Our robotics club lets schools drive a rover outdoors from a classroom, over the mobile phone network.
We need a four-wheel monster truck rover that carries the netbook and modem for those drives.

1. We need ten a year. Aim for a build cost of €3,000 each, bought parts included. We repair with hand tools and order spares singly.
2. It carries our closed netbook, 226 × 175 × 39 mm and 1.1 kg, and a USB modem, 94 × 45 × 15 mm. Neither may shift on bumps, or touch flat ground if the rover tips over.
3. Top speed is 2 m/s. It runs for one hour on a charge, up to 1 km from the nearest helper.
4. It drives on paths and short grass, in dust and damp but not in rain. It must climb 1 in 8 on grass and pass over a 40 mm stone lying between its wheels.
5. It must turn round on a path 3 m wide without reversing.
6. It travels in a crate 450 mm wide, 650 mm long and 350 mm high inside. Without netbook and modem it weighs 7.5 kg at most, so that one pupil can lift it.
7. It runs on two of our six-cell battery packs, 7.2 V and 4,600 mAh each, 14.4 V together. Each measures 135 × 46 × 24 mm.
8. The netbook commands it through our Arduino Duemilanove board by USB. Provide switched outputs for six groups of 3 V lamps, which we shall add ourselves.
9. A bystander must be able to cut the drive from outside, whatever the computers are doing. If commands stop arriving, the rover must stop by itself.

## Design

## What the ground asks

At the mass limit the rover with its netbook weighs 8.6 kg, or 84 N. I allow a rolling drag of 0.1 on grass. A 1 in 8 slope then needs 84 × (0.124 + 0.1) = 19 N at the tyres.

For a hard bump I take 5 g on one wheel: 84 / 4 × 5 = 105 N. Whether the lower wishbone bears that at its outer window has still to be worked out. The same 5 g pushes the netbook against its stops with 54 N.

## Choosing the layout

| Question | Taken | Alternative | Why it loses |
|---|---|---|---|
| Turning | Steered front wheels | Skid steering | Scrub of 0.8 × 84 N × 0.168 m = 11.3 N m needs 35 N a side, 71 N in all; the motors give about 23 N |
| Suspension | Double wishbones | Live axles | A stone under one wheel tilts its mate too, and the differential rides unsprung |
| Motors | Two on one gearbox | One | About 11 N after losses, against 19 N |
| Netbook guard | Four open ribs | Sheet-metal lid | It would shield the modem's aerial |
| Large chassis pieces | Nylon powder printing | Injection moulding | A €10,000 mould shared by ten rovers adds €1,000 each |

The packs lie low in a tub 150 mm wide. The netbook is wider than the tub, so it rides on a 470 × 314 mm deck above it. The deck is wide only between the axles; its ends are narrow so that the tyres can rise beside them.

## From motors to tyres

Each 550-size motor is rated at 0.055 N m. The reduction is 68/19 × 33/18 × 37/13 = 18.7. Together they give 2.05 N m at the wheels, or 27 N at a 76 mm tyre radius. With 15% lost in the gears, 23 N remains.

A slipper clutch protects the train. Its spring presses six friction pegs with 125 N between two faces at 10.25 mm radius: 125 × 0.35 × 2 × 0.01025 = 0.9 N m. If one axle takes all of that, each half shaft carries 0.9 × 33/18 × 37/13 / 2 = 2.35 N m. The bought telescopic shafts are rated at 5 N m.

The motors slide 0.5 mm either way in slots to set their gear mesh. Bearings are sealed against dust.

## Wheels that move 90 mm

The lower wishbone is 130 mm long and swings from 22.6° below level to 17.9° above, which gives 90 mm at the wheel. One damper stands on either side of each half shaft. Their springs leave 17 mm between them for the shaft, there a hexagon 9 mm across flats; a single damper on the centre line would hit it.

Each spring gives about 1.8 N/mm. It acts 40 mm from the pivot and the wheel 125 mm, so the wheel rate is 2 × 1.8 × (40/125)² = 0.37 N/mm. The netbook lowers the chassis by about 7 mm.

## Steering with two servos

Two standard 0.55 N m servos push one bellcrank at a ratio of 0.98, giving 1.08 N m. Turning both front tyres at a standstill takes about 0.8 × 18.4 N × 0.033 m × 2 = 0.97 N m at the expected weight. One servo would stall. Sprung savers protect both gear trains.

The inner wheel turns 30° and the outer 19°. The outer tyre runs at 335 / sin 19° + 56 = 1,085 mm radius, a circle of 2.2 m.

## Holding the netbook

The side pads stand 223 mm apart, so a 226 mm netbook squeezes each by 1.5 mm. The 54 N bump, acting about 29 mm up, puts 54 × 29 × 6 / 38 = 247 MPa into a side stop's 1 mm sheet, which yields at about 193 MPa. These stops need thicker sheet before release. Padded clips 91 mm apart hold the modem in the same way.

The inner ribs rise 113 mm above the deck; the netbook's top is at about 60 mm. The outer ribs lean out 27°. On its side the rover rests on tyres and rib, with the netbook about 30 mm clear of flat ground.

## Materials and processes at ten a year

| Pieces | Material | Process | What it asks of the shape |
|---|---|---|---|
| Deck, ribs | 5052-H32 aluminium, 3 mm | Laser | Flat outlines; ribs drop into slots |
| Shelves, stops, clips, trays | 5052-H32, 1 mm | Laser and fold | 1 mm inside bends |
| Tub, bulkheads, towers, arms, knuckles, gear housings | PA12 | Powder printing | Bearing seats cut afterwards |
| Wheels, bumpers | ABS | Filament printing, chrome | A rib behind each bumper bar |
| Shafts, stub axles, pivot balls | 42CrMo4 | Turned, hardened | Cross pins and threads |
| Gearbox gears | 42CrMo4; bronze idler | Turned, hobbed | Plain hubs |
| Spur gear, damper bodies | Acetal | Turned; spur hobbed | Round forms |
| Differential cups | 6061-T6 | Turned, drilled | Hollow opened from one end |

I buy the motors, servos, speed controller, bevel gears, drive shafts, bearings and tyres. They would cost far more to make singly.

## Wiring and the stop

The packs feed a twin speed controller in series, each through a 30 A fuse. A relay contact sits in one pack's lead. Its coil is fed through the normally closed contact of a mushroom button on the right side, so pressing the button or breaking its wire cuts both motors.

A separate 6 V battery feeds the servos. The Arduino's lead joins deck and chassis through a keyed plug. On the lamp board the lamp socket is to have 2 mm pitch and the Arduino header 2.54 mm, so that their leads cannot be swapped; neither is modelled yet.

## Assembly and repair

1. Fill the tub with batteries, gearbox, servos and controllers.
2. Build each axle without its wheels, slide it onto the gearbox shaft and screw it to the tub.
3. Fit braces and wheels.
4. Equip the deck, plug in its lead and lower it onto the towers.

Four screws from above hold the deck: two at the nose and two through a bar at the tail.

## Check against the brief

| Need | Verdict |
|---|---|
| 1. Cost €3,000 | Not costed. Printing without moulds, sheet parts and bought drive parts serve it; the whole parts list must be priced |
| 1. Hand tools, single spares | Screwed and pinned joints need only keys, drivers, spanners and a punch, to be confirmed by a trial repair; no made piece needs a mould, so each can be ordered singly |
| 2. Netbook and modem held and guarded | Met for fit and clearance; missed for a sideways 5 g bump until the side stops are thicker; the pads' grip on bumps and rib strength in a fall to be tested |
| 3. 2 m/s | To be tested: a throttle limit sets it, with no speed sensor |
| 3. One hour | To be tested: 4.6 Ah allows 4.6 A; I estimate 4 A on the level, without the current that holds the brake off; the servos' 1.6 Ah battery allows them 1.6 A |
| 3. 1 km away | To be tested with the network link |
| 4. 1 in 8 slope | Met for thrust at rated torque, 23 N against 19 N; motor heat to be tested |
| 4. 40 mm stone | Met at rest, loaded: 54 mm under the arms beside the tyres, 60 mm under the chassis; a bump that presses the chassis down 20 mm more would touch the stone, so try it at 2 m/s and stiffen the springs if it does |
| 4. Dust and damp | To be tested, once the bare circuit boards are coated |
| 5. 3 m path | Met while rolling: 2.2 m |
| 6. Crate | Met: 402 × 567 × 305 mm, wheels straight; 320 mm high with the suspension hanging |
| 6. 7.5 kg | Estimated 6.4 kg without the brake, to be weighed |
| 7. Packs | Met: two, 14.4 V |
| 8. Board and lamps | USB input met. Six outputs reach the lamp board, but its transistors are not in the model yet and must be chosen for the lamps' current; the 3 V supply must come with the lamps |
| 9. Outside stop | Met: the relay cuts both motors |
| 9. Lost commands | Missed on a slope, where the rover can roll on in neutral. On the level to be tested: the board sets neutral once commands have stopped for 0.5 s; a watchdog must cover a hung board |

The weak spots are these:

- **Standing steering.** The wheels turn 49° between them for 22° of bellcrank, so their 0.97 N m becomes 0.97 × 49/44 = 1.08 N m there, which is all that the servos give. Until stronger servos are fitted, the driver must steer while rolling.
- **Slow climbing.** The motors' fans turn slowly, so long crawls will warm them. If they overheat in the slope test, they need lower gearing.
- **No friction brake.** With the stop pressed on a slope, the rover can roll. Before release it must get a brake that grips without power, lets go only while the stop is out and commands arrive, and is proven to stop the loaded rover from 2 m/s down a 1 in 8 slope and hold it there. Its place in the drive train, its torque, its release circuit and the current that holds it off have still to be worked out; holding alone takes 84 × 0.124 × 0.076 = 0.79 N m at the wheels. The model still lacks this brake.
- **Open differentials.** A lifted wheel spins and takes its axle's drive with it. If the other axle alone fails to climb 1 in 8 on trial, the differentials need thicker oil.
- **Netbook changes.** It needs about 24 mm of lift to clear the side stops, and at its front edge the inner ribs leave about 10 mm and the outer ones about 3 mm. The two ribs of one side, held by eight lock nuts, come off first.
- **Tight steering links.** I estimate 0.8 mm between tie rod and brace in full droop, to be tested on the first build.

design.py (build123d, millimetres) builds the pieces and their assembly, and ends with product, the parts list, where each made piece names the folder of its shop programs. Its other words: bodies: what moves as one, the first standing still; joins: how the copies of a body hold; joints: a tree, each at 0 in the pose drawn; stops: copies that meet at the end of a range; loops: pins that close a linkage; couples: gears, screws, belts and cables; rolls: how it runs on the floor; springs: their two ends; cables: drawn only; order: each copy with the way it comes from, and how far; show: about six seconds of the product at work; along: threaded on before the wire is fixed; bends: pressed aside as the other moves; carries: the load of its use; yearly: how many are made in a year; spec: the ratings, loads, sizes and flows of such a product; drives: what moves each axis; tools: tool points with their payload. Part 1 of 4:

FILE: design.py
"""Mobile Earth Rover: a twin-motor 1/10 monster truck under an aluminium deck with four roll ribs.

x points to the truck's left, y rearward, z up. Both axles are laid out in one "axle frame", whose
origin is the middle of the differential, with -y toward the bumper and +y toward the tub.
"""
from collections import defaultdict
from math import acos, asin, atan2, cos, degrees, hypot, pi, radians, sin, sqrt, tan

from build123d import *


# ---- Fits and fasteners
PILOT, CLEAR, BOLT_HOLE = 2.3, 3.2, 3.4  # for 2.9 thread-forming screws in nylon; for M3 in sheet
NUT_H, NUT_AF = 2.4, 5.5  # ISO 4032 M3
RUN = 0.2  # side play of printed pieces that move

# ---- Stance
WHEELBASE, CASTER = 335, 7
TYRE_R, TYRE_W, LUGS, CARCASS = 76, 84, 20, 2.4
DROOP = 31  # the wheel centres hang this far below the differentials
AXLE_Z = TYRE_R + DROOP * cos(radians(CASTER))
AXLE_Y = {"front": -WHEELBASE / 2 + DROOP * sin(radians(CASTER)), "rear": WHEELBASE / 2 + DROOP * sin(radians(CASTER))}
AXLE = {end: Pos(0, AXLE_Y[end], AXLE_Z) * Rot(-CASTER, 0, 0) * Rot(0, 0, turn) for end, turn in (("front", 0), ("rear", 180))}

# ---- Suspension, in the axle frame
LOWER_PIN, UPPER_PIN = Vector(20, 0, -18), Vector(27, 0, 21)
LOWER_BALL, UPPER_BALL = Vector(145, 0, -DROOP - 22), Vector(145, 0, -DROOP + 22)
HUB = (LOWER_BALL + UPPER_BALL) / 2  # on the kingpin; the outer cross joint lies here
LOWER_WAY, UPPER_WAY = (LOWER_BALL - LOWER_PIN).normalized(), (UPPER_BALL - UPPER_PIN).normalized()
LOWER_L, UPPER_L = (LOWER_BALL - LOWER_PIN).length, (UPPER_BALL - UPPER_PIN).length
TRAVEL = (-7, 33.5)  # of the lower wishbone; 90 at the wheel, whose tyre clears the deck at full lock
BALL_D, BALL_NECK, BALL_SHANK = 11, 12, 34  # pivot ball; from its centre to the wishbone's tip and to its own
BALL_THREAD, BALL_INSERT, BALL_TAIL, TAIL_HOLE = 5, 10, 3.9, 4  # M5 in an insert; the plain tail lies in a reamed hole behind it and takes the bending
THROAT, THROAT_CANT = (4.9, 2.67), 12  # the socket's mouth: radius and depth; it faces the middle of the travel, and lets the neck swing 40 degrees
BALL_CAP_D, BALL_CAP_FROM, BALL_CAP_TO = 13, 3.2, 9.5  # M13 x 1, from the ball's centre
CAP_SLEEVE_D, CAP_SLEEVE_FROM = 16, 2.6  # carries that thread in the sintered knuckle
LOWER_HALF, LOWER_GAP, UPPER_HALF, UPPER_GAP = 23.7, 13, 32.5, 26  # half widths of the wishbones' roots, and between their eyes
LOWER_SHOULDER = 60  # from here the lower wishbone narrows, so that the tie rod passes it at full lock
HINGE_PIN_L, DAMPER_PIN_L, PIN_THREAD = 64, 16, 6
STEER_BALL = Vector(-5, 20, -18)  # from the hub

# ---- Dampers, measured from the top eye
DAMPER_Y, EYE_W = 17.5, 6
DAMPER_TOP, DAMPER_ON_ARM = Vector(36, 0, 72), (43, 6.5)
DAMPER_FOOT = LOWER_PIN + LOWER_WAY * DAMPER_ON_ARM[0] + Vector(-LOWER_WAY.Z, 0, LOWER_WAY.X) * DAMPER_ON_ARM[1]
DAMPER_L = (DAMPER_FOOT - DAMPER_TOP).length
CAP_TOP, BODY_TOP, FLANGE, COLLAR, SPACER, RETAINER, SPRING_TOP = 4.4, 7.6, 14.5, 16.5, 27.5, 39, 40.5
BORE_FLOOR, SEAL_FLOOR, BODY_END, SEAL_END, BUFFER = 47.3, 50.3, 54.3, 56.8, 2
PISTON_TOP, PISTON_T, ROD_L, ROD_THREADS = 36.5, 6, 53, (6.5, 6.5)
SEAT, SEAT_TOP = 14, 15.5  # above the lower eye
SPRING_D, SPRING_WIRE, SPRING_COILS, SPRING_FREE = 18, 1.5, 6.25, 55
SPRING_L = DAMPER_L - SEAT - SPRING_TOP

# ---- Wheels, from the hub outward
INNER_BEARING, OUTER_BEARING, HEX_FROM, HEX_TO, WHEEL_NUT, AXLE_END = 14.5, 22.5, 26.5, 33.5, 39, 46.5
HEX_AF, HEX_BOSS, HEX_PIN, WHEEL_MID = 14, (8, 0.4), 30, 14
HUB_FLOAT = 0.3  # end play between the pinned yoke and hexagon, so that they never clamp the wheel bearings
HEX_FACE = HEX_FROM + HUB_FLOAT
RIM_HALF, RIM_LIP, RIM_SEAT, RIM_BORE, SPOKES = 36, 47, 45.5, 43.7, 5

# ---- Bought telescopic shafts, from the middle of the cross. When one axle takes all that the clutch passes, a half shaft
# carries 2.35 N m: 17 MPa of shear in its hexagon, and 15 MPa across the eyes of its fork.
FORK_D, EAR, CROSS, FORK_DEPTH, YOKE_PIN, YOKE_L = 13, 3, 6.5, 6.5, 11, 14.5
FORK_GAP, SHAFT_END, TRUNNION = CROSS + 0.3, FORK_DEPTH + 0.2, 3
HALF_L, CENTRE_HALF_L, SPLINE_AF, TUBE_D = 78, 63, 9, 13.5
EYE_SPAN, EYE_R, FORK_ROOT_D, EAR_ROOT = 15.5, 3.3, 16, 5.3  # the nylon forks

# ---- Differentials, in the axle frame
RING_TEETH, BEVEL_PINION_TEETH, SIDE_TEETH, SPIDER_TEETH = 37, 13, 16, 10
CASE_R, CASE_HALF, CASE_HUB, BULKHEAD_X = 22.5, 12.5, 22, 19
CUP_D, CUP_BORE, CUP_HALF, RING_BACK, JOURNAL, JOURNAL_END, CUP_SCREWS = 24, 16.5, 7.4, 10.3, 13, 17.9, 10.1
PINION_BEARINGS = (21, 33.5)  # a 688 and an MR115: 510 and 200 N when one axle takes all that the clutch passes
OUTPUT_CROSS, PINION_CROSS = 18 + YOKE_L, PINION_BEARINGS[1] + 4 + YOKE_L
CASE_EARS, CASE_DOWEL, DOWEL = ((25, 13.4), (-25, 8)), (32, 9.4), (2.5, 8)

# ---- Bulkheads, towers, skid plates and bumpers
BULKHEAD_ENDS, BELLY, SKID_T = (-33, 32), -CASE_R, 2.5
SKID_SCREWS = ((13, -28.5), (13, 28))
MOUNT_EARS = ((-40, 26.5), (-38, 8))
TOWER_FOOT, TOWER_T, TOWER_SCREWS = 26, 8, ((15.8, 32), (15.8, 44))
POST_X, POST_Y, PEG = 44.5, {"front": -153, "rear": 180}, 9
DECK_SCREW, COUNTERSINK = (8, -156), 6.72  # two of the deck's holes take the flush screws that hold its nose down
TUB_SCREW_X, TUB_SCREW_Y = 14, {"front": -126, "rear": 137}
BUMPER_R, BUMPER_HALF, BAR_D, BAR_PITCH, BUMPER_POSTS, BUMPER_SCREW_X = 142, 70, 7.6, 12.4, (19.5, 50), 25
BUMPER_AT = {"front": Vector(0, -236, 146), "rear": Vector(0, 290, 142.5)}
SPINE, RIVETS = (5, 9.5, 64), (-33, 0, 33)  # thickness, depth and half length of the rib behind each printed bar
MOUNT_X, MOUNT_BOSS = 22.8, 7.1

# ---- Tub
TUB_RIM, TUB_FLOOR, TUB_KEEL, TUB_WALL, TUB_HALF, BAY_SLOPE = 143, 124, 110, 2.5, 75, 20
TUB_TOP = TUB_FLOOR + TUB_WALL
TUNNEL, RIDGE = 18, 27.5
BRACE_X, BRACE_T, BRACE_SCREWS = 24, 6, (-32, 20, 55)
PACK, PACK_Y, PACK_ALONG = (46, 135, 24), 39.5, 16.5  # six-cell stick pack, and where it lies on the bay's floor
BAY = {s: Location(Plane((s * 28, PACK_Y, TUB_KEEL), x_dir=(cos(radians(BAY_SLOPE)), 0, s * sin(radians(BAY_SLOPE))), z_dir=(-s * sin(radians(BAY_SLOPE)), 0, cos(radians(BAY_SLOPE))))) * Rot(0, 0, 90 - 90 * s) * Pos(PACK_ALONG + 12, 0, TUB_WALL) for s in (1, -1)}
CLAMP_SCREW = PACK[1] / 2 + 6
HUMP_PACK = (52, 31, 32.5)  # five 2/3A cells, wrapped, with their fuse
BOX, BOX_Y, BOX_EAR, BOX_PAD = (58, 37, 36.7), -90, 33.5, 3
ESC, ESC_Y, ESC_SCREW = (48, 46, 24), 96, (22.5, 68)
CONTROLLER_AT, CONTROLLER_SCREWS = Vector(50, -55, 136), 16  # the servo controller's holder, behind the left servo
PANEL_X, PANEL_Y, PANEL_TOP, PANEL_T = -128, (-12, 60), 183, 3.5  # the switch panel, under the edge of the right wing
BUTTON_AT, SWITCH_AT, SWITCH_SCREWS = Vector(PANEL_X, 38, 164), Vector(PANEL_X, 4, 164), 13
RELAY, RELAY_AT, RELAY_TAB = (26, 26, 25), Vector(-90, 6, TUB_RIM), 18

# ---- Gearbox: axes along y on the centre line
MODULE, BACKLASH = 0.8, 0.1
PINION_TEETH, SPUR_TEETH, INPUT_TEETH, IDLER_TEETH, OUTPUT_TEETH = 19, 68, 18, 30, 33
GEARBOX_FRONT, GEARBOX_SPLIT, PLATE_Y, PLATE_T = -16, -2, 12, 3
SHAFT_CROSS = {"front": GEARBOX_FRONT - 0.5 - YOKE_L, "rear": PLATE_Y + 0.5 + YOKE_L}
# At this height of the output the two centre shafts lie parallel, so that their cross joints give both axles the same ripple.
PINION_END = {end: (axle * Pos(0, PINION_CROSS, 0)).position for end, axle in AXLE.items()}
SHAFT_RUN = {end: abs(PINION_END[end].Y - SHAFT_CROSS[end]) for end in AXLE}
OUTPUT_Z = (PINION_END["front"].Z * SHAFT_RUN["rear"] + PINION_END["rear"].Z * SHAFT_RUN["front"]) / sum(SHAFT_RUN.values())
IDLER_Z = OUTPUT_Z + MODULE * (OUTPUT_TEETH + IDLER_TEETH) / 2
INPUT_Z = IDLER_Z + MODULE * (IDLER_TEETH + INPUT_TEETH) / 2
MOTOR_R, MOTOR_ANGLES = MODULE * (PINION_TEETH + SPUR_TEETH) / 2, (0, 13 * 360 / SPUR_TEETH)
GEAR_FROM, GEAR_L, GEAR_W, GEAR_PIN = -10.5, 17, 10, 13.5  # between the bearings
GEARBOX_SCREWS, GEARBOX_FEET = ((13.5, 143), (13, 119.4)), (22.7, (-11, 6))
SLIPPER_PIN, SPUR_Y, SPUR_W, SLIPPER_D, SLIPPER_SPRING_L, INPUT_END = 16.6, 21.5, 6, 26, 10, 49
MOTOR_D, MOTOR_L, MOTOR_SHAFT, MOTOR_SCREWS, MOTOR_PILOT, TERMINAL = 36, 57, 3.175, 25, 13, 8.5  # 550 motor
PEGS, PEG_D, PEG_R, PEG_PROUD = 6, 5, 10.25, 1  # the clutch's linings
PINION_Y, PINION_HUB, PINION_L = 16, 5, 12
MESH_SETTING, PLATE_SPIGOT, GEARBOX_DOWEL = 0.5, 13, INPUT_Z + 11.6  # each motor slides so far either way in its slots
COVER_FROM, COVER_TO, COVER_WALL = 3, 37, 1.5

# ---- Steering
SERVO, SERVO_X, SERVO_Y, SERVO_TOP, SERVO_HOLES = (20, 40, 36), 51, -94, 148, (10, 48)  # standard servo
SERVO_SEAT, SERVO_OUT, HORN_L, HORN_Z = 119, 10, 18, 104
SAVER_TURN = 360 / 25  # each horn stands one spline tooth outward, nearly parallel to the bellcrank's arm, so that both servos turn alike
CRANK_Y, CRANK_BASE, STEER = -98, 74, 22  # the inner wheel turns 30 degrees, the outer 19
TIE_BALL, LINK_BALL = Vector(6, -21, 87.5), Vector(6, 17.5, 88.5)  # from the bellcrank's post
CRANK_TOP, POST_FLANGE, TONGUE, TONGUE_SEAT = 87.3, (18, 1.3), (20.8, 6.5), 4
BALL_FOOT, BALL_HEAD, END_L, END_THREAD = 3.8, 3.2, 15, 8  # ball end
TIE_THREADS, TIE_GROOVE, TOMMY_HOLE = (11, 14), (3.1, 2), (1.6, 24)  # left and right hand; the groove marks the left; the hole's size and distance from the outer end
TOE_BALL = (AXLE["front"].inverse() * Pos(TIE_BALL + Vector(0, CRANK_Y, 0))).position
HORN_BALL = Vector(SERVO_X, SERVO_Y + SERVO_OUT, HORN_Z - BALL_FOOT) + Vector(0, HORN_L, 0).rotate(Axis.Z, -SAVER_TURN)
TIE_ROD_L = (HUB + STEER_BALL - TOE_BALL).length - 2 * (END_L - END_THREAD)
SERVO_ROD_L = (HORN_BALL - LINK_BALL - Vector(0, CRANK_Y, 0)).length - 2 * (END_L - END_THREAD)

# ---- Deck and ribs
DECK_Z, PLATE = 192, 3
DECK_EDGE = [(86, -220), (98, -143), (76, -122), (157, -30), (157, 50), (96, 113), (95, 250)]
INNER_RIB_X, OUTER_RIB_X, RIB_LEAN, SLOT_ENDS = 53.5, 76.5, 27, (-182, 210)
RIB_EDGE = [(-183, 173), (-244, 173, 25), (-263, 215, 33), (-215, 249, 180), (-110, 281, 880), (78, 304, 1850), (251, 306, 500), (316, 295, 10), (292, 232, 200), (254, 173, 25), (211, 173), (211, DECK_Z), (240, DECK_Z, 6), (268, 232, 150), (288, 283, 6), (235, 287, 700), (69, 284, 1550), (-101, 261, 950), (-201, 231, 170), (-230, 212, 18), (-233, DECK_Z, 4), (-183, DECK_Z)]
RIB_HOLES = [(-215.5, 233.5), (-200, 241.5), (-96, 270), (-79.5, 272), (138.5, 295.5), (153, 296), (296, 270), (290, 254)]
RETAINER_Y, RETAINER_L, RETAINER_X, RETAINER_PITCH, RETAINER_DROP = (-201, 227.5), 34, 62.5, 17, 11.5
SPARE_HOLES = [(0, -208), (0, -193), (16, -208), (44, -193), (56, -134), (72, -172), (129, -13), (142, -13), (142, 34), (29, 154), (55, 122), (56, 202), (44, 222), (16, 238), (0, 222), (0, 238)]
BOOM_HOLES, LED_HOLES = [(25, -199), (25, 229)], [(127, -38), (141, 12), (127, 58)]
WING_WINDOW, MOTOR_WINDOW, LEAD_WINDOW = (104, 122, -10, 29), (-48, 28, -72, 44), (-9, 9, 84, 93)

# ---- Holders, all of 1 mm sheet
SHEET, BEND_R, PAD_T = 1, 1, 5
RISER_X, RISER_Y, RISER_W, RISER_H, RISER_LEG = 75, -91, 40, 19, 20
RISER_BOLT_Y, RISER_BOLTS, STOP_BOLTS = RISER_Y + 15.2, 5, 14
SHELF_X, SHELF_KNEES, SHELF_END, SHELF_BOLT, SHELF_FOOT = (30, 95), (-66, 90), 112, (81, 100), 3 * NUT_H
FRONT_STOP, FRONT_STOP_Y = (50, 41, 15), -85  # width, height, foot
SIDE_STOP, SIDE_STOP_AT, SIDE_STOP_BOLTS = (38, 40, 36), (117.5, -43), (13, 29)  # a netbook 226 wide squeezes their pads by 30%
REAR_STOP, REAR_STOP_Y, REAR_STOP_BOLTS = (48, 35, 20), 100, (14, 14)
RAIL, RAIL_X, RAIL_Y = 20, -72, (118, 206)
CLIP_W, CLIP_H, CLIP_FOOT, CLIP_Y, CLIP_BOLTS, CLIP_NOTCH = 46, 19, 36, (116, 219), (18, 29), (16, 10)
TRAY, TRAY_AT, TRAY_GAP = (75, 61, 18.5), (-2.5, -107.5), (-15, 4)
UNO, UNO_AT, SPACER_H = (68.6, 53.3, 1.6), (32, -81), 6  # the Arduino's outline, from the corner beside its power jack
UNO_HOLES = [(UNO_AT[0] - x, UNO_AT[1] - y) for x, y in ((15.3, 50.8), (66.1, 35.5), (66.1, 7.6))]
UNO_Z = DECK_Z + SHEET + SPACER_H
LED_BOARD, LED_BOARD_AT, LED_BOARD_LIFT = (44, 39, 1.6), (-15.7, -102.7), 10
LED_HEADER, PITCH = (1.5, -15.5), 2.54  # first of its seven inputs
LAMP_SOCKET = (-11, 11.5)  # first pin of the lamps' keyed JST PH socket, whose 2 mm pitch keeps their lead and the Arduino's apart
POWER_WIRE, THIN_WIRE, USB_WIRE = 3.2, 1.3, 3.6

X, Y, Z = Vector(1, 0, 0), Vector(0, 1, 0), Vector(0, 0, 1)
CUT, KEEP = Mode.SUBTRACT, Mode.INTERSECT
UP = (Align.CENTER, Align.CENTER, Align.MIN)


# ================================================================ Sketches and features

def outline(corners):
    """A face from its corners, each (u, v) or (u, v, radius)."""
    points, runs = [Vector(*c[:2]) for c in corners], []
    for k, (corner, p) in enumerate(zip(corners, points)):
        if len(corner) == 2:
            runs.append([p])
            continue
        a, b, r = (points[k - 1] - p).normalized(), (points[(k + 1) % len(points)] - p).normalized(), corner[2]
        half = acos(a.dot(b)) / 2
        runs.append([p + a * (r / tan(half)), p + (a + b).normalized() * (r / sin(half) - r), p + b * (r / tan(half))])
    return joined(runs)


def band(circles):
    """The face inside a band laid anticlockwise round circles (u, v, radius); a negative radius presses it in."""
    ways = [atan2(b[1] - a[1], b[0] - a[0]) + asin((a[2] - b[2]) / hypot(b[0] - a[0], b[1] - a[1])) for a, b in zip(circles, [*circles[1:], circles[0]])]
    runs = []
    for k, (u, v, r) in enumerate(circles):
        turn = (ways[k] - ways[k - 1]) % (2 * pi) - (2 * pi if r < 0 else 0)
        runs.append([Vector(u + r * sin(t), v - r * cos(t)) for t in (ways[k - 1], ways[k - 1] + turn / 2, ways[k])])
    return joined(runs)


def joined(runs):
    """A face from points and three-point arcs, with straight lines between them."""
    edges = []
    for run, following in zip(runs, [*runs[1:], runs[0]]):
        if len(run) == 3:
            edges.append(Edge.make_three_point_arc(*run))
        if (run[-1] - following[0]).length > 1e-6:
            edges.append(Edge.make_line(run[-1], following[0]))
    return Face(Wire(edges))


def both(half, about="v"):
    """The corners of a symmetric outline, from those on one side of its u or v axis."""
    return [*half, *(((-c[0], *c[1:]) if about == "v" else (c[0], -c[1], *c[2:])) for c in reversed(half))]


def oblong(u0, u1, v0, v1, r=0):
    return [(u, v, r) if r else (u, v) for u, v in ((u0, v0), (u1, v0), (u1, v1), (u0, v1))]


def hexagon(af):
    return [(af / sqrt(3) * cos(k * pi / 3), af / sqrt(3) * sin(k * pi / 3)) for k in range(6)]


def prism(sketch, along, start, end, mode=Mode.ADD, frame=Location()):
    """Extrudes a sketch along X (drawn in y, z), Y (in x, z) or Z (in x, y)."""
    plane = Plane.YZ if along == X else Plane.XZ if along == Y else Plane.XY
    place = frame * Pos(along * start) * plane.location
    face = sketch if isinstance(sketch, Face) else outline(sketch)
    extrude(face.moved(place), end - start, dir=way(frame, along), mode=mode)


def spin(corners, along=Z, mode=Mode.ADD, at=(0, 0, 0)):
    """Revolves a sketch of (radius, height) corners."""
    frame = place(at, along)
    revolve(outline(corners).moved(frame * Plane.XZ.location), Axis(at, along), mode=mode)


def shaft(steps):
    """The sketch of a solid of revolution from its outside, as (diameter, height) pairs."""
    return [(0, steps[0][1]), *((d / 2, z) for d, z in steps), (0, steps[-1][1])]


def bosses(points, along, d, length, mode=Mode.ADD):
    with Locations(*[place(p, along) for p in points]):
        Cylinder(d / 2, length, align=UP, mode=mode)


def holes(points, along, d, depth):
    bosses(points, along, d, depth, CUT)


def bore(d):
    """A hole right through, along the z axis."""
    holes([(0, 0, -200)], Z, d, 400)


def tube(points, d, bend=0):
    """A round bar through points, with bends of that radius."""
    with BuildLine(mode=Mode.PRIVATE) as path:
        FilletPolyline(*points, radius=bend) if len(points) > 2 else Line(*points)
    sweep(Face(Wire.make_circle(d / 2, Plane(points[0], z_dir=Vector(points[1]) - Vector(points[0])))), path.wire())


def place(at, z=Z, x=None):
    return Location(Plane(at, x_dir=x, z_dir=z))


def spot(frame, point):
    return (frame * Pos(point)).position


def way(frame, direction):
    return spot(frame, direction) - frame.position


def ring(outside, inside, length):
    with BuildPart() as part:
        Cylinder(outside / 2, length, align=UP)
        bore(inside)
    return part.part


def mirrored(piece):
    return mirror(piece, Plane.YZ)


def strip(line):
    """The section of folded sheet that lies to the left of a line of (u, v) points."""
    points = [Vector(*p) for p in line]
    ways = [(b - a).normalized() for a, b in zip(points, points[1:])]
    near, far = [], []
    for k, p in enumerate(points):
        before, after = ways[max(k - 1, 0)], ways[min(k, len(ways) - 1)]
        normal = Z.cross(before + after).normalized()
        q, turn = p + normal * (SHEET / normal.dot(Z.cross(after))), before.cross(after).Z
        radii = [] if abs(turn) < 1e-9 else [BEND_R + SHEET, BEND_R][:: 1 if turn > 0 else -1]
        near.append((p.X, p.Y, *radii[:1]))
        far.append((q.X, q.Y, *radii[1:]))
    return near + far[::-1]


def half_tooth(module, teeth, radius, shift, backlash):
    """Half the angle of a 20 degree involute tooth at a radius."""
    pitch, pressure = module * teeth / 2, radians(20)
    there = acos(min(pitch * cos(pressure) / radius, 1))
    return (module * (pi / 2 + 2 * shift * tan(pressure)) - backlash) / (2 * pitch) + tan(pressure) - pressure - tan(there) + there


def spur_teeth(teeth):
    """The sketch of a spur gear, with a tooth on +x."""
    pitch = MODULE * teeth / 2
    root, tip = pitch - 1.25 * MODULE, pitch + MODULE
    start = max(root, pitch * cos(radians(20)))
    runs = []
    for k in range(teeth):
        at = lambda r, side: Vector(r, 0).rotate(Axis.Z, 360 * k / teeth + side * degrees(half_tooth(MODULE, teeth, r, 0, BACKLASH)))
        flank = (start, (start + tip) / 2, tip)
        runs += [[at(root, -1)], [at(r, -1) for r in flank], [at(r, 1) for r in flank[::-1]], [at(root, 1)]]
    return joined(runs)


def bevel_gear(module, teeth, mate, width, shift, front, back):
    """Adds a straight bevel gear about Z, its cone's apex at the origin and a tooth on +x.
    front: the corners of its face toward the apex, from the axis outward; back: those of its back, inward."""
    cone, far = atan2(teeth, mate), module * hypot(teeth, mate) / 2
    virtual = teeth / cos(cone)
    at = lambda height, along=far: ((far * sin(cone) + height * cos(cone)) * along / far, (far * cos(cone) - height * sin(cone)) * along / far)
    root, tip = (shift - 1.25) * module, (shift + 1) * module
    spin([*front, at(root, far - width), at(root), *back])
    sections = []
    for along in (far - 0.3, far - width + 0.3):
        def flank(height, side):
            r = module * virtual / 2 + height
            return Vector(at(height, along)[0], side * r * half_tooth(module, virtual, r, shift, 0.16) * along / far, at(height, along)[1])
        low, heights = root - 0.3, (max(root + 0.2, -0.03 * module * virtual), shift * module + 0.2, tip)
        corners = [flank(low, -1), *(flank(h, -1) for h in heights), *(flank(h, 1) for h in heights[::-1]), flank(low, 1)]
        sections.append(Wire.make_polygon(corners))
    with PolarLocations(0, teeth):
        add(Solid.make_loft(sections, ruled=True))


# ================================================================ Wheels

TYRE_SIDE = [(RIM_LIP + 0.2, RIM_HALF + 0.5), (52, TYRE_W / 2, 6), (66.5, TYRE_W / 2, 8), (72, 22, 80), (74, 1.6), (TYRE_R, 0.5)]
TYRE_INSIDE = [(71.6, 1), (69.6, 21.7, 77), (64.6, TYRE_W / 2 - CARCASS, 5.6), (53.5, TYRE_W / 2 - CARCASS, 4), (RIM_SEAT + 2, RIM_HALF - 4), (RIM_SEAT, RIM_HALF - 4.5)]
TYRE_BEAD = [(RIM_SEAT, RIM_HALF - 1.5), (RIM_LIP + 0.2, RIM_HALF - 1.5)]
SHOULDER = [(55, -1), (TYRE_R - 0.2, -1), (TYRE_R - 0.2, 26, 60), (74.3, 39.6, 2), (60.5, TYRE_W / 2 - 0.6), (55, TYRE_W / 2 - 0.6)]
# A lug's sections: distance from the middle, degrees behind the apex, radius and half width of its root.
LUG_ROWS = [(0.2, 0, 72.8, 3.2), (12, 6.5, 71.8, 3.8), (24, 12.3, 70, 4.6), (34, 16, 67, 5.4), (TYRE_W / 2, 18, 60.5, 6.4)]


def make_tyre():
    sections = [Wire.make_polygon([Vector(r, v, z).rotate(Axis.Z, behind) for r, v in ((root, -half), (TYRE_R + 0.5, -1.4), (TYRE_R + 0.5, 1.4), (root, half))]) for z, behind, root, half in LUG_ROWS]
    with BuildPart() as lug:
        add(Solid.make_loft(sections))
        spin(SHOULDER, mode=KEEP)
    other = mirror(lug.part, Plane.XY).rotate(Axis.Z, 180 / LUGS)
    with BuildPart() as tyre:
        spin(both([*TYRE_INSIDE, *TYRE_BEAD, *TYRE_SIDE], "u"))
        with PolarLocations(0, LUGS):
            add([lug.part, other])
    return tyre.part


def make_tyre_insert():
    with BuildPart() as insert:
        spin(both([(RIM_SEAT * 0.97, RIM_HALF - 5), (RIM_SEAT + 3, RIM_HALF - 5), (55, RIM_HALF), (63.5, RIM_HALF), (69, 21.7)], "u"))
    return insert.part


def make_wheel():
    socket, nut = HEX_TO - WHEEL_MID, WHEEL_NUT - WHEEL_MID
    with BuildPart() as wheel:
        with BuildSketch(Plane.XY.offset(RIM_HALF - 11)):
            Circle(RIM_BORE + 0.5)
            with PolarLocations(0, SPOKES, start_angle=180 / SPOKES):
                add(outline([(9.5, 0, 4), (37.5, -20.5, 6.5), (42.5, 0, 32), (37.5, 20.5, 6.5)]), mode=CUT)
            with PolarLocations(0, SPOKES):
                add(band([(16, 0, 1.6), (39.5, 0, 2.3)]), mode=CUT)
        extrude(amount=9)
        chamfer([e for w in wheel.faces().sort_by(Axis.Z)[-1].inner_wires() for e in w.edges()], 0.7)
        spin([(RIM_BORE + 1.5, -RIM_HALF), (RIM_LIP - 0.4, -RIM_HALF), (RIM_LIP, 0.4 - RIM_HALF), (RIM_LIP, 1.5 - RIM_HALF), (RIM_SEAT, 1.5 - RIM_HALF), (RIM_SEAT, RIM_HALF - 1.5), (RIM_LIP, RIM_HALF - 1.5), (RIM_LIP, RIM_HALF, 1), (RIM_BORE + 0.8, RIM_HALF, 1), (RIM_BORE - 0.7, RIM_HALF - 2.5), (RIM_BORE, RIM_HALF - 5), (RIM_BORE, 2 - RIM_HALF)])
        spin([(2.6, socket - 6), (10.5, socket - 6), (10.5, RIM_HALF - 3), (9, RIM_HALF, 1), (7.2, RIM_HALF), (6.7, RIM_HALF - 0.5), (6.7, nut), (2.6, nut)])
        holes([(0, 0, nut)], Z, 13.4, RIM_HALF - nut)
        holes([(0, 0, socket)], Z, 5.2, 8)
        holes([(RIM_BORE - 1, 0, 0)], X, 3, 4)  # lets the tyre breathe
        prism(hexagon(HEX_AF + 0.2), Z, socket - 6, socket, CUT)  # 14 mm wheel hexagon
    return wheel.part


AXLE_THREAD = (HEX_TO + 3, AXLE_END)
STUB_AXLE = [(4.4, SHAFT_END), (4.98, SHAFT_END + 0.3), (4.98, INNER_BEARING), (5.99, INNER_BEARING), (5.99, HEX_TO - 0.8), (5, HEX_TO - 0.3), (5, AXLE_END - 0.5), (4, AXLE_END)]


def make_stub_axle():
    with BuildPart() as axle:
        spin(shaft(STUB_AXLE))
        holes([(-4, 0, YOKE_PIN), (-4, 0, HEX_PIN)], X, 2, 8)
    return axle.part


def make_wheel_hexagon():
    with BuildPart() as hub:
        prism(hexagon(HEX_AF), Z, HEX_FACE + HEX_BOSS[1], HEX_TO)
        bosses([(0, 0, HEX_FACE)], Z, *HEX_BOSS)
        bore(6)
        holes([(0, -8, HEX_PIN)], Y, 2, 16)
    return hub.part


# ================================================================ Knuckles and wishbones

BALL_NOSE = 7.2  # the radius of the knuckle round each ball, over which the boot slides
BALL_SEATS = ((LOWER_BALL - HUB, LOWER_WAY), (UPPER_BALL - HUB, UPPER_WAY))


def make_knuckle():
    arm = STEER_BALL + Z * BALL_FOOT
    with BuildPart() as knuckle:
        prism(band([(0, -21, 7), (0, 0, 13.5), (0, 21, 7), (0, 0, 13.5)]), X, 0, 8)
        spin([(0, 8), (13.4, 8), (9, 15), (9, HEX_FROM), (0, HEX_FROM)], X)
        prism(band([(4, 8, 3.9), (arm.X, arm.Y, 3.7)]), Z, arm.Z + 1, arm.Z + 7.5)
        for centre, out in BALL_SEATS:
            spin([(0, -9.4), (9.4, -9.4, 9), (9.4, 1), (0, 1)], out, CUT, centre)
            spin([(0, -BALL_NOSE), (BALL_NOSE, -BALL_NOSE, BALL_NOSE - 0.1), (BALL_NOSE, 0.5), (13, 2, 1), (13, BALL_CAP_TO, 2), (0, BALL_CAP_TO)], out, at=centre)
        bosses([arm], Z, 7, 2)
        holes([arm], Z, PILOT, 8)
        spin([(0, -5), (12.5, -5), (10.5, 0), (8.2, 7), (7.2, 11), (6.4, INNER_BEARING - 0.4), (6, INNER_BEARING), (6, INNER_BEARING + 4), (5, INNER_BEARING + 4), (5, OUTER_BEARING), (6, OUTER_BEARING), (6, HEX_FROM - 0.4), (6.4, HEX_FROM), (0, HEX_FROM)], X, CUT)  # seats of two 6 x 12 x 4 bearings
        for centre, out in BALL_SEATS:
            with Locations(place(centre, out)):
                Sphere(BALL_D / 2 + 0.08, mode=CUT)
            spin([(0, -8), (12.5, -8), (THROAT[0], -THROAT[1]), (THROAT[0], 0), (0, 0)], out.rotate(Axis.Y, -THROAT_CANT), CUT, centre)
            holes([centre], out, BALL_D + 0.2, 12)
            holes([centre + out * CAP_SLEEVE_FROM], out, CAP_SLEEVE_D + 0.3, 12)
    return knuckle.part


def make_mirrored_knuckle():
    return mirror(make_knuckle(), Plane.XZ)


BALL_FLAT, BALL_SOCKET = -4.6, (3, 3)
THREAD_END = BALL_NECK + BALL_INSERT
BALL_STUD = [(4, 0), (4, 6.5), (BALL_THREAD, 9.5), (BALL_THREAD, THREAD_END - 0.5), (BALL_TAIL, THREAD_END), (BALL_TAIL, BALL_SHANK - 0.5), (BALL_TAIL - 1, BALL_SHANK)]


def make_pivot_ball():
    with BuildPart() as ball:
        Sphere(BALL_D / 2)
        split(bisect_by=Plane.XY.offset(BALL_FLAT))
        spin(shaft(BALL_STUD))
        prism(hexagon(BALL_SOCKET[0]), Z, BALL_FLAT, BALL_FLAT + BALL_SOCKET[1], CUT)  # 3 mm hexagon key
        holes([(0, 0, BALL_FLAT)], Z, BALL_SOCKET[0], BALL_SOCKET[1] + 1)
    return ball.part


BALL_CAP_SEAT = (BALL_D / 2 + 0.03) * sqrt(2) - BALL_CAP_FROM  # the radius of its conical seat, at the mouth
BALL_CAP = [(BALL_CAP_D - 1, BALL_CAP_FROM), (BALL_CAP_D, BALL_CAP_FROM + 0.5), (BALL_CAP_D, BALL_CAP_TO)]  # 0.6 short of the floor, to take up play


def make_ball_cap():
    with BuildPart() as cap:
        spin(shaft(BALL_CAP))
        spin([(0, BALL_CAP_FROM), (BALL_CAP_SEAT, BALL_CAP_FROM), (0, BALL_CAP_FROM + BALL_CAP_SEAT)], mode=CUT)
        prism(hexagon(5), Z, BALL_CAP_FROM, BALL_CAP_TO, CUT)  # 5 mm hexagon key; the ball's own key passes through it
    return cap.part


def make_cap_sleeve():
    return ring(CAP_SLEEVE_D, BALL_CAP_D, BALL_CAP_TO - CAP_SLEEVE_FROM)


def make_ball_boot():
    with BuildPart() as boot:
        spin([(5.9, 4.4), (7.1, 4.6), (7.1, 6), (6.1, 6.6), (6.4, 7.8), (5.3, 8.4), (5.6, 9.6), (4.8, 10.2), (5, BALL_NECK), (2.38, BALL_NECK), (2.38, BALL_NECK - 1.2), (3.6, BALL_NECK - 1.2), (4.8, 6.5)])
    return boot.part


def make_axle_boot():
    folds = [(10.8 - 0.17 * k - 1 * (k % 2), 8 + 1.4 * k) for k in range(12)]
    with BuildPart() as boot:
        spin([(9.6, 6), (10.8, 6), *folds, (TUBE_D / 2 + 1, 25), (TUBE_D / 2 + 1, 28), (TUBE_D / 2, 28), (TUBE_D / 2, 24), *[(max(r - 1, TUBE_D / 2 + 0.1), z) for r, z in folds[-2::-1]]])
    return boot.part


def arm_tip(length, root):
    """Adds a wishbone's round tip, with the seat of an M5 insert and the hole for its pivot ball's tail."""
    tip = length - BALL_NECK
    spin(shaft([(6, root), (12, root + 7), (12, tip - 14), (11, tip - 0.5), (10, tip)]), X)
    holes([(tip, 0, 0)], -X, BALL_THREAD + 1, BALL_INSERT)
    holes([(tip, 0, 0)], -X, BALL_THREAD + 0.2, BALL_INSERT + 2)
    holes([(tip, 0, 0)], -X, TAIL_HOLE, BALL_SHANK - BALL_NECK + 2)


def make_lower_wishbone():
    along, up = DAMPER_ON_ARM
    inner, outer = DAMPER_Y - EYE_W / 2 - RUN, DAMPER_Y + EYE_W / 2 + RUN
    plan = outline(both([(7.5, LOWER_GAP, 2), (0, LOWER_GAP), (0, LOWER_HALF), (LOWER_SHOULDER, LOWER_HALF, 40), (84, 18, 8), (96, 6.5, 10), (LOWER_L - BALL_NECK - 14, 3.5)], "u"))
    with BuildPart() as arm:
        with BuildSketch(Plane.XY.offset(-4.2)):
            add(plan)
            for window in ([(13, -15, 2), (31, 0, 2), (13, 15, 2)], [(65, 0, 2), (77, -13, 2), (89, 0, 3), (77, 13, 2)], oblong(35, 60, -5, 5, 3)):
                add(outline(window), mode=CUT)
        extrude(amount=8.4)
        chamfer(arm.edges().group_by(Axis.Z)[0] + arm.edges().group_by(Axis.Z)[-1], 0.6)
        for s in (1, -1):
            for y0, y1 in ((inner - 6.5, inner), (outer, LOWER_HALF)):
                prism([(along - 8, 3), (along + 23, 3), (along + 18, up + 3.7, 3), (along - 4, up + 3.7, 3)], Y, *sorted((s * y0, s * y1)))
            prism(oblong(along - 9, along + 19, 1.8, 5), Y, *sorted((s * inner, s * outer)), CUT)
            row = [(along + 5 * k, s * LOWER_HALF, up) for k in range(4)]
            holes(row, Y * -s, 3.1, LOWER_HALF - inner + 0.4)
            holes(row, Y * -s, PILOT, 17)
        prism(plan, Z, -5, up + 5, KEEP)
        bosses([(0, LOWER_GAP, 0), (0, -LOWER_HALF, 0)], Y, 8.8, LOWER_HALF - LOWER_GAP)
        holes([(0, -LOWER_HALF, 0)], Y, CLEAR, 2 * LOWER_HALF)
        arm_tip(LOWER_L, 88)
    return arm.part


def make_upper_wishbone():
    with BuildPart() as arm:
        with BuildSketch(Plane.XY.offset(-3.4)):
            add(outline(both([(6.5, UPPER_GAP, 3), (0, UPPER_GAP), (0, UPPER_HALF), (6, UPPER_HALF, 10), (14, 34, 10), (50, 34, 15), (65, 15, 25), (87, 7, 30), (UPPER_L - BALL_NECK - 10, 3.5)], "u")))
            for s in (1, -1):
                add(outline([(13, s * 3, 4), (42, s * 3, 12), (55, s * 17, 7), (46, s * 27.8, 10), (13, s * 27.8, 4)]), mode=CUT)
            add(outline([(48, 0, 4), (60, -11, 5), (84, 0, 2), (60, 11, 5)]), mode=CUT)
        extrude(amount=6.8)
        rims = arm.edges().group_by(Axis.Z)[0] + arm.edges().group_by(Axis.Z)[-1]
        fillet([e for e in rims if 0.1 < e.center().X < UPPER_L - BALL_NECK - 10.1], 2.4)
        bosses([(0, UPPER_GAP, 0), (0, -UPPER_HALF, 0)], Y, 8, UPPER_HALF - UPPER_GAP)
        holes([(0, -UPPER_HALF, 0)], Y, CLEAR, UPPER_HALF)
        holes([(0, 0, 0)], Y, PILOT, UPPER_HALF)
        arm_tip(UPPER_L, 81)
    return arm.part


# ================================================================ Dampers

BODY_THREAD, CAP_THREAD = (BODY_TOP + 1, FLANGE - 1.5), (FLANGE, BODY_TOP)  # M14 x 1
DAMPER_BODY = [(12.7, BODY_TOP), (12.7, BODY_THREAD[0]), (14, BODY_THREAD[0] + 0.65), (14, FLANGE - 1.5), (12.6, FLANGE - 1.5), (12.6, FLANGE), (17.5, FLANGE), (17.5, COLLAR), (13, COLLAR), (13, BODY_END - 0.3), (12.4, BODY_END)]
DAMPER_BORE, ROD_HOLE, SEAL_BORE, CAP_D, EYE_D = 10, 3.1, 5.5, 17, 8
CAP_FLOOR = BODY_TOP - 1.6  # squeezes a 2 mm O-ring by a fifth on the body's rim


def make_damper_body():
    with BuildPart() as body:
        spin(shaft(DAMPER_BODY))
        holes([(0, 0, BODY_TOP)], Z, DAMPER_BORE, BORE_FLOOR - BODY_TOP)
        holes([(0, 0, BODY_END)], -Z, SEAL_BORE, BODY_END - SEAL_FLOOR)
        bore(ROD_HOLE)
    return body.part


def make_damper_cap():
    with BuildPart() as cap:
        spin([(0, -EYE_D / 2), (EYE_D / 2, -EYE_D / 2, EYE_D / 2 - 1), (EYE_D / 2, CAP_TOP), (CAP_D / 2 - 1, CAP_TOP), (CAP_D / 2, CAP_TOP + 1), (CAP_D / 2, FLANGE), (0, FLANGE)])
        for s in (1, -1):
            prism(oblong(-5, 5, s * EYE_W / 2, s * 5), Z, -5, CAP_TOP, CUT)
        holes([(0, -5, 0)], Y, ROD_HOLE, 10)
        holes([(0, 0, FLANGE)], -Z, 14, FLANGE - CAP_THREAD[1])
        holes([(0, 0, FLANGE)], -Z, 13, FLANGE - CAP_FLOOR)
    return cap.part


# The seal cap's spigot is knurled, and bites into the body.
SEAL_CAP = [(5.1, SEAL_FLOOR + 1.9), (SEAL_BORE + 0.06, SEAL_FLOOR + 2.3), (SEAL_BORE + 0.06, BODY_END), (12.5, BODY_END), (12.5, SEAL_END)]


def make_seal_cap():
    with BuildPart() as cap:
        spin(shaft(SEAL_CAP))
        bore(ROD_HOLE)
    return cap.part


PISTON_D, BLEED = DAMPER_BORE - 0.15, (3.3, 1.2)  # the nylon piston has room to swell


def make_piston():
    with BuildPart() as piston:
        Cylinder(PISTON_D / 2, PISTON_T, align=UP)
        bore(3)
        holes([(s * BLEED[0], 0, 0) for s in (1, -1)], Z, BLEED[1], PISTON_T)
    return piston.part


def rod(d, length):
    with BuildPart() as part:
        Cylinder(d / 2, length, align=UP)
    return part.part


def make_damper_rod():
    return rod(3, ROD_L)


def make_spring_seat():
    with BuildPart() as seat:
        prism(band([(0, 0, 3.7), (0, 6, 3.4)]), Y, -EYE_W / 2, EYE_W / 2)
        spin(shaft([(6.4, 7), (8, 8), (8, SEAT - 3), (SPRING_D, SEAT - 1.5), (SPRING_D, SEAT), (SPRING_D - 2 * SPRING_WIRE - 0.4, SEAT), (SPRING_D - 2 * SPRING_WIRE - 1, SEAT_TOP)]))
        holes([(0, -5, 0)], Y, CLEAR, 10)
        holes([(0, 0, SEAT_TOP)], -Z, 4, 5)
        holes([(0, 0, SEAT_TOP)], -Z, CLEAR, 8)
    return seat.part


SLEEVE_BORE, COLLAR_D, SPACER_D = 13.25, 17.6, 18.4


def make_preload_collar():
    return ring(COLLAR_D, SLEEVE_BORE, SPACER - COLLAR)


def make_preload_spacer():
    return ring(SPACER_D, SLEEVE_BORE, RETAINER - SPACER)


SPRING_RETAINER = [(SPRING_D + 0.6, RETAINER), (SPRING_D + 0.6, SPRING_TOP), (SPRING_D - 2 * SPRING_WIRE - 0.2, SPRING_TOP), (SPRING_D - 2 * SPRING_WIRE - 0.2, SPRING_TOP + 1.5)]


def make_spring_retainer():
    with BuildPart() as retainer:
        spin(shaft(SPRING_RETAINER))
        bore(SLEEVE_BORE)
    return retainer.part


def make_damper_spring():
    return ring(SPRING_D, SPRING_D - 2 * SPRING_WIRE, SPRING_L)


# ================================================================ Drive shafts

YOKE = [(FORK_D, -EAR), (FORK_D, FORK_DEPTH + 2), (10, FORK_DEPTH + 2.5), (10, YOKE_L - 0.5), (7, YOKE_L - 0.5), (7, YOKE_L)]
NYLON_FORK = [(EYE_SPAN - 2, -EYE_R), (EYE_SPAN, -1), (FORK_ROOT_D, FORK_DEPTH), (FORK_ROOT_D, FORK_DEPTH + 2)]


def fork(pin, ear, root):
    """Cuts two round-ended ears into the end of a shaft along Z, with a hole along pin; ear and root: half an ear's width at its hole and at its root."""
    across = Z.cross(pin) if pin == X else X
    prism(oblong(-FORK_GAP / 2, FORK_GAP / 2, -ear, FORK_DEPTH), across, -FORK_D, FORK_D, CUT)
    prism(both([(ear, -ear, ear), (ear, 0.2), (root, FORK_DEPTH), (FORK_D, FORK_DEPTH), (FORK_D, -2 * ear)]), pin, -FORK_D, FORK_D, CUT)
    holes([pin * -FORK_D], pin, TRUNNION + 0.08, 2 * FORK_D)


def make_yoke():
    with BuildPart() as yoke:
        spin(shaft(YOKE))
        bore(5)
        fork(X, EAR, EAR)
        holes([(-6, 0, YOKE_PIN)], X, 2, 12)
    return yoke.part


def make_cross_block():  # one piece with its four trunnions
    with BuildPart() as block:
        Box(CROSS, CROSS, CROSS - 1)
        for along, span in ((X, FORK_D - 0.6), (Y, EYE_SPAN - 0.6)):
            bosses([along * (-span / 2)], along, TRUNNION, span)
    return block.part


def make_inner_shaft(length=HALF_L):
    with BuildPart() as half:
        spin(shaft([*NYLON_FORK, (12, FORK_DEPTH + 5), (10.6, 15)]))
        prism(hexagon(SPLINE_AF), Z, 15, length)
        chamfer(half.edges().group_by(Axis.Z)[-1], 0.6)
        fork(Y, EYE_R, EAR_ROOT)
    return half.part


def make_outer_shaft(length=HALF_L):
    with BuildPart() as half:
        spin(shaft([*NYLON_FORK, (TUBE_D, FORK_DEPTH + 5), (TUBE_D, length - 0.4), (TUBE_D - 0.8, length)]))
        prism(hexagon(SPLINE_AF + 0.2), Z, 13, length, CUT)
        fork(Y, EYE_R, EAR_ROOT)
    return half.part


# ================================================================ Differentials

GASKET, SPIDER_SEAT = 0.5, 2.53
CUP_RIM = GASKET - CUP_HALF
CUP = [(CUP_D, CUP_RIM), (CUP_D, RING_BACK - 0.5), (CUP_D - 1, RING_BACK), (10.4, RING_BACK), (10.4, JOURNAL), (7.99, JOURNAL), (7.99, JOURNAL_END - 0.3), (7.4, JOURNAL_END)]
CUP_HOLES = [(CUP_SCREWS * cos(a), CUP_SCREWS * sin(a)) for a in (pi / 4 + k * pi / 2 for k in range(4))]
O_RING_SEAT, CUP_THREAD = (6.6, 1.3), 6.5

def make_differential_cup():
    with BuildPart() as cup:
        spin(shaft(CUP))
        holes([(0, 0, -CUP_HALF)], Z, CUP_BORE, 2 * CUP_HALF)
        holes([(0, 0, CUP_HALF)], Z, *O_RING_SEAT)
        bore(5)
        holes([(-CUP_D, 0, 0)], X, SPIDER_SEAT, 2 * CUP_D)
        holes([(x, y, CUP_RIM) for x, y in CUP_HOLES], Z, 2, CUP_THREAD)
        holes([(x, y, CUP_RIM) for x, y in CUP_HOLES], Z, 1.6, CUP_THREAD + 1.5)
    return cup.part


def make_cup_gasket():
    with BuildPart() as gasket:
        add(ring(CUP_D, CUP_BORE, GASKET))
        holes([(x, y, 0) for x, y in CUP_HOLES], Z, 2.1, GASKET)
    return gasket.part


def make_ring_gear():
    with BuildPart() as gear:
        bevel_gear(1, RING_TEETH, BEVEL_PINION_TEETH, 5.5, -0.35, [(0, CUP_HALF), (CUP_D / 2 + 0.02, CUP_HALF), (CUP_D / 2 + 0.02, 5.9)], [(17.4, RING_BACK), (5.2, RING_BACK), (5.2, JOURNAL), (4, JOURNAL), (4, JOURNAL_END), (0, JOURNAL_END)])
        bore(5)
        holes([(0, 0, CUP_HALF)], Z, *O_RING_SEAT)
        with Locations(*[(x, y, RING_BACK) for x, y in CUP_HOLES]):
            CounterSinkHole(1.1, 2.25, counter_sink_angle=90)
    return gear.part


def make_bevel_pinion():
    end, (back, far) = PINION_CROSS - SHAFT_END, PINION_BEARINGS
    with BuildPart() as gear:
        bevel_gear(1, BEVEL_PINION_TEETH, RING_TEETH, 5.5, 0.35, [(0, 13.5)], [(5, back - 0.5), (5, back), (3.995, back), (3.995, back + 5), (3.3, back + 6), (3.3, far), (2.495, far), (2.495, end), (0, end)])
        holes([(0, -4, PINION_CROSS - YOKE_PIN)], Y, 2, 8)
    return gear.part


def make_side_gear():
    end, back = OUTPUT_CROSS - SHAFT_END, CUP_HALF - 0.1
    with BuildPart() as gear:
        bevel_gear(0.8, SIDE_TEETH, SPIDER_TEETH, 2.7, -0.2, [(0, 3.2)], [(5.8, back), (2.48, back), (2.48, end), (0, end)])
        holes([(-4, 0, OUTPUT_CROSS - YOKE_PIN)], X, 2, 8)
    return gear.part


def make_spider_gear():
    with BuildPart() as gear:
        bevel_gear(0.8, SPIDER_TEETH, SIDE_TEETH, 2.7, 0.2, [(0, 4.4)], [(2.4, 7.8), (0, 7.8)])
        bore(2.55)
    return gear.part


def make_differential_case():
    """One half; the other is the same piece, turned over about the pinion."""
    near, far = PINION_BEARINGS
    nose, (dowel_y, dowel_z) = far + 4, CASE_DOWEL
    with BuildPart() as case:
        spin(shaft([(2 * CASE_R, 0), (2 * CASE_R, CASE_HALF - 1), (2 * CASE_R - 2, CASE_HALF)]), X)
        prism(oblong(-CASE_HUB / 2, CASE_HUB / 2, -CASE_HUB / 2, CASE_HUB / 2, 4), X, CASE_HALF, BULKHEAD_X)
        spin(shaft([(22, 15), (22, near + 6), (16, near + 9), (16, nose)]), Y)
        split(bisect_by=Plane.YZ)
        prism(band([(dowel_y, s * dowel_z, 3) for s in (-1, 1)]), X, 0, DOWEL[1] / 2 + 2.5)
        holes([(0, dowel_y, s * dowel_z) for s in (1, -1)], X, DOWEL[0], DOWEL[1] / 2 + 1)
        for y, z in CASE_EARS:
            for s, thick in ((1, 3.5), (-1, 7)):
                prism(band([(y, s * z, 3.2), (y * 0.75, s * z * 0.8, 4)]), X, 0, thick)
            holes([(0, y, z)], X, CLEAR, 3.5)
            holes([(3.5, y, z)], X, 5.8, 10)
            holes([(0, y, -z)], X, PILOT, 7)
        spin(shaft([(40.6, 0), (40.6, RING_BACK + 0.5), (17, RING_BACK + 0.5), (16, RING_BACK + 1), (16, JOURNAL + 5), (14, JOURNAL + 5), (14, BULKHEAD_X)]), X, CUT)  # 688 bearing
        spin(shaft([(16.4, 12), (16.4, near - 0.2), (16, near - 0.2), (16, near + 5), (14, near + 5), (14, near + 6), (9.2, near + 8), (9.2, far), (11, far), (11, nose)]), Y, CUT)  # 688 and MR115 bearings
    return case.part


# ================================================================ Bulkheads, towers, skid plates, bumpers

def level(end):
    """The product's frame, as seen from an axle."""
    return AXLE[end].inverse()


def bulkhead(end):
    y0, y1 = BULKHEAD_ENDS
    screw_y, inward = TUB_SCREW_Y[end], 1 if end == "front" else -1
    ear = sorted((inward * 10, inward * BULKHEAD_X))
    with BuildPart() as part:
        prism([(y0, BELLY), (y1, BELLY), (y1, 16), (27, 27), (14, 36), (14, 49, 3), (TOWER_T / 2, 49), (TOWER_T / 2, TOWER_FOOT), (-22, TOWER_FOOT, 8), (-44.5, 33, 4), (-42, 4, 4), (y0, -4, 6)], X, CASE_HALF, BULKHEAD_X)
        for a, b in ((y0, -LOWER_HALF - RUN), (LOWER_HALF + RUN, y1)):
            prism([(9, BELLY), (LOWER_PIN.X + 4.5, BELLY, 2), (LOWER_PIN.X + 4.5, LOWER_PIN.Z + 4.5, 4), (9, LOWER_PIN.Z + 4.5)], Y, a, b)
        prism(band([(BULKHEAD_X - 1.9, UPPER_PIN.Z, 4.5), (UPPER_PIN.X, UPPER_PIN.Z, 4.5)]), Y, RUN - UPPER_GAP, UPPER_GAP - RUN)
        prism(oblong(*ear, screw_y - 6, screw_y + 6), Z, TUB_FLOOR - 11, TUB_FLOOR, frame=level(end))
        prism(oblong(-40, 40, screw_y - inward * 7.2, screw_y + inward * 30), Z, TUB_FLOOR, TUB_RIM + 10, CUT, level(end))
        prism([(-29, -9, 1.5), (-16, -9, 1.5), (-16, 2, 1.5), (-26, 10, 1.5), (-33, 3, 1.5)], X, BULKHEAD_X - 2, BULKHEAD_X, CUT)
        prism(oblong(-CASE_HUB / 2 - 0.1, CASE_HUB / 2 + 0.1, -CASE_HUB / 2 - 0.1, CASE_HUB / 2 + 0.1, 4), X, CASE_HALF, BULKHEAD_X, CUT)
        holes([LOWER_PIN + Y * (LOWER_GAP - RUN), LOWER_PIN - Y * (LOWER_HALF + RUN)], Y, 10, LOWER_HALF - LOWER_GAP + 2 * RUN)
        holes([LOWER_PIN + Y * y0], Y, CLEAR, HINGE_PIN_L - PIN_THREAD)
        holes([LOWER_PIN], Y, PILOT, y1)
        holes([UPPER_PIN - Y * UPPER_GAP], Y, CLEAR, 2 * UPPER_GAP)
        holes([(x, y, BELLY) for x, y in SKID_SCREWS], Z, PILOT, 10)
        holes([(x, TOWER_T / 2, z) for x, z in TOWER_SCREWS], Y, PILOT, 9)
        holes([(CASE_HALF, *MOUNT_EARS[0])], X, CLEAR, 7)
        holes([(CASE_HALF, *MOUNT_EARS[1])], X, PILOT, 7)
        holes([spot(level(end), (inward * TUB_SCREW_X, screw_y, TUB_FLOOR))], way(level(end), -Z), PILOT, 12)
    return part.part


def make_front_bulkhead():
    return bulkhead("front")


def make_mirrored_front_bulkhead():
    return mirrored(bulkhead("front"))


def make_rear_bulkhead():
    return bulkhead("rear")


def make_mirrored_rear_bulkhead():
    return mirrored(bulkhead("rear"))


DECK_INSERTS = {"front": [(s * DECK_SCREW[0], DECK_SCREW[1], DECK_Z - PLATE) for s in (1, -1)], "rear": [(s * POST_X, POST_Y["rear"], DECK_Z - 0.5) for s in (1, -1)]}  # M3


def tower(end):
    boss, y = DAMPER_Y - EYE_W / 2 - RUN, POST_Y[end]
    with BuildPart() as part:
        prism(both([(21, TOWER_FOOT), (21, 50, 10), (51, 68, 4), (51, 77), (29, 78, 5), (9, 62, 10)]), Y, -TOWER_T / 2, TOWER_T / 2)
        prism([(-11, 31, 2), (11, 31, 2), (0, 56, 3)], Y, -TOWER_T, TOWER_T, CUT)
        for s in (1, -1):
            prism([(s * 8, 55, 1), (s * 19, 54, 1.5), (s * 31, 64, 1), (s * 27, 70, 1.5)], Y, -TOWER_T, TOWER_T, CUT)
            x, half = s * POST_X, PEG / 2 - 0.1
            prism(oblong(x - 6, x + 6, y - 5.5, y + 5.5, 2), Z, DECK_Z - 14, DECK_Z - PLATE, frame=level(end))
            prism(oblong(x - half, x + half, y - half, y + half, 1), Z, DECK_Z - PLATE, DECK_Z - (0.5 if end == "rear" else 2), frame=level(end))
            # The dampers' eyes stand on a deep arm, braced from below.
            top = s * DAMPER_TOP.X
            prism(band([(top, DAMPER_TOP.Z, 4), (top + 4.5, DAMPER_TOP.Z + 2.5, 3.3), (top - 4.5, DAMPER_TOP.Z + 2.5, 3.3)]), Y, -boss, boss)
            prism(both([(TOWER_T / 2, DAMPER_TOP.Z - 11), (DAMPER_Y - CAP_D / 2 - 0.6, DAMPER_TOP.Z - 4.5), (DAMPER_Y - CAP_D / 2 - 0.6, DAMPER_TOP.Z)]), X, top - 3.5, top + 3.5)
        if end == "front":
            prism(band([(s * DECK_SCREW[0], DECK_SCREW[1], 4.5) for s in (-1, 1)]), Z, DECK_Z - 26, DECK_Z - PLATE, frame=level(end))
        seats = [spot(level(end), p) for p in DECK_INSERTS[end]]
        holes(seats, way(level(end), -Z), 4, 5)
        holes(seats, way(level(end), -Z), CLEAR, 9)
        tops = [(s * DAMPER_TOP.X, -boss, DAMPER_TOP.Z) for s in (1, -1)]
        holes(tops, Y, PILOT, 2 * boss)
        for s in (1, -1):
            holes([(x, s * boss, z) for x, _, z in tops], Y * -s, CLEAR, DAMPER_PIN_L - PIN_THREAD - EYE_W - 2 * RUN)
        holes([(s * x, -TOWER_T, z) for x, z in TOWER_SCREWS for s in (1, -1)], Y, CLEAR, 2 * TOWER_T)
    return part.part


def make_front_tower():
    return tower("front")


def make_rear_tower():
    return tower("rear")


def skid(end, knee, lip):
    """The plate under an axle, with a ramp from y = knee up to (y, z) = lip."""
    under, y0, y1 = BELLY - SKID_T, *BULKHEAD_ENDS
    lean = atan2(lip[1] - under, knee - lip[0])
    top = (lip[0] + SKID_T * sin(lean), lip[1] + SKID_T * cos(lean))
    with BuildPart() as part:
        prism([(y1, under), (y1, BELLY), (knee + SKID_T * tan(lean / 2), BELLY, 4), top, lip, (knee, under, 4 + SKID_T)], X, -25, 25)
        prism(both([(21, lip[0] - 1, 3), (21, y0 - 2), (24.5, y0, 3), (24.5, -LOWER_HALF - 1, 2), (16.5, -LOWER_HALF), (16.5, LOWER_HALF), (24.5, LOWER_HALF + 1, 2), (24.5, y1)]), Z, under, lip[1] + 5, KEEP)
        holes([(s * x, y, under) for x, y in SKID_SCREWS for s in (1, -1)], Z, CLEAR, SKID_T)
    return part.part


def make_front_skid_plate():
    root, under = spot(AXLE["front"], (0, BULKHEAD_ENDS[1], BELLY)), CRANK_BASE - TONGUE[1]
    post, down = spot(level("front"), (0, CRANK_Y, CRANK_BASE)), way(level("front"), -Z)
    with BuildPart() as plate:
        add(skid("front", -35, (-73, 17)))
        # A tongue between the braces carries the bellcrank
        prism([(root.Y - 22, root.Z + 1.4), (root.Y, root.Z - 1), (root.Y + 2.5, CRANK_BASE), (CRANK_Y, CRANK_BASE), (CRANK_Y, under), (root.Y + 2, under, 8)], X, -8, 8, frame=level("front"))
        prism(both([(8, root.Y + 3), (TONGUE[0], root.Y + 9, 3), (TONGUE[0], CRANK_Y + 11, 10)]), Z, under, CRANK_BASE, frame=level("front"))
        holes([post], down, CLEAR, TONGUE[1])
        holes([post + down * TONGUE_SEAT], down, 6.2, TONGUE[1])
    return plate.part


def make_rear_skid_plate():
    feet = [(s * TOE_BALL.X, TOE_BALL.Y, BELLY - SKID_T) for s in (1, -1)]
    with BuildPart() as plate:
        add(skid("rear", -50, (-103, 34)))
        prism(both([(8, BULKHEAD_ENDS[1] - 1), (TOE_BALL.X + 4, TOE_BALL.Y + 4, 3.5)]), Z, BELLY - SKID_T - 1.5, BELLY)  # holds the toe links
        bosses(feet, Z, 7, TOE_BALL.Z - BALL_FOOT - BELLY + SKID_T)
        holes([(x, y, z - 2) for x, y, z in feet], Z, PILOT, 10)
    return plate.part


def on_bumper(x):
    """Where the bars' middle line passes x, in the bumper's frame."""
    return Vector(x, BUMPER_R - sqrt(BUMPER_R ** 2 - x * x), 0)


BUMPER = {end: Pos(BUMPER_AT[end]) * Rot(0, 0, turn) for end, turn in (("front", 0), ("rear", 180))}
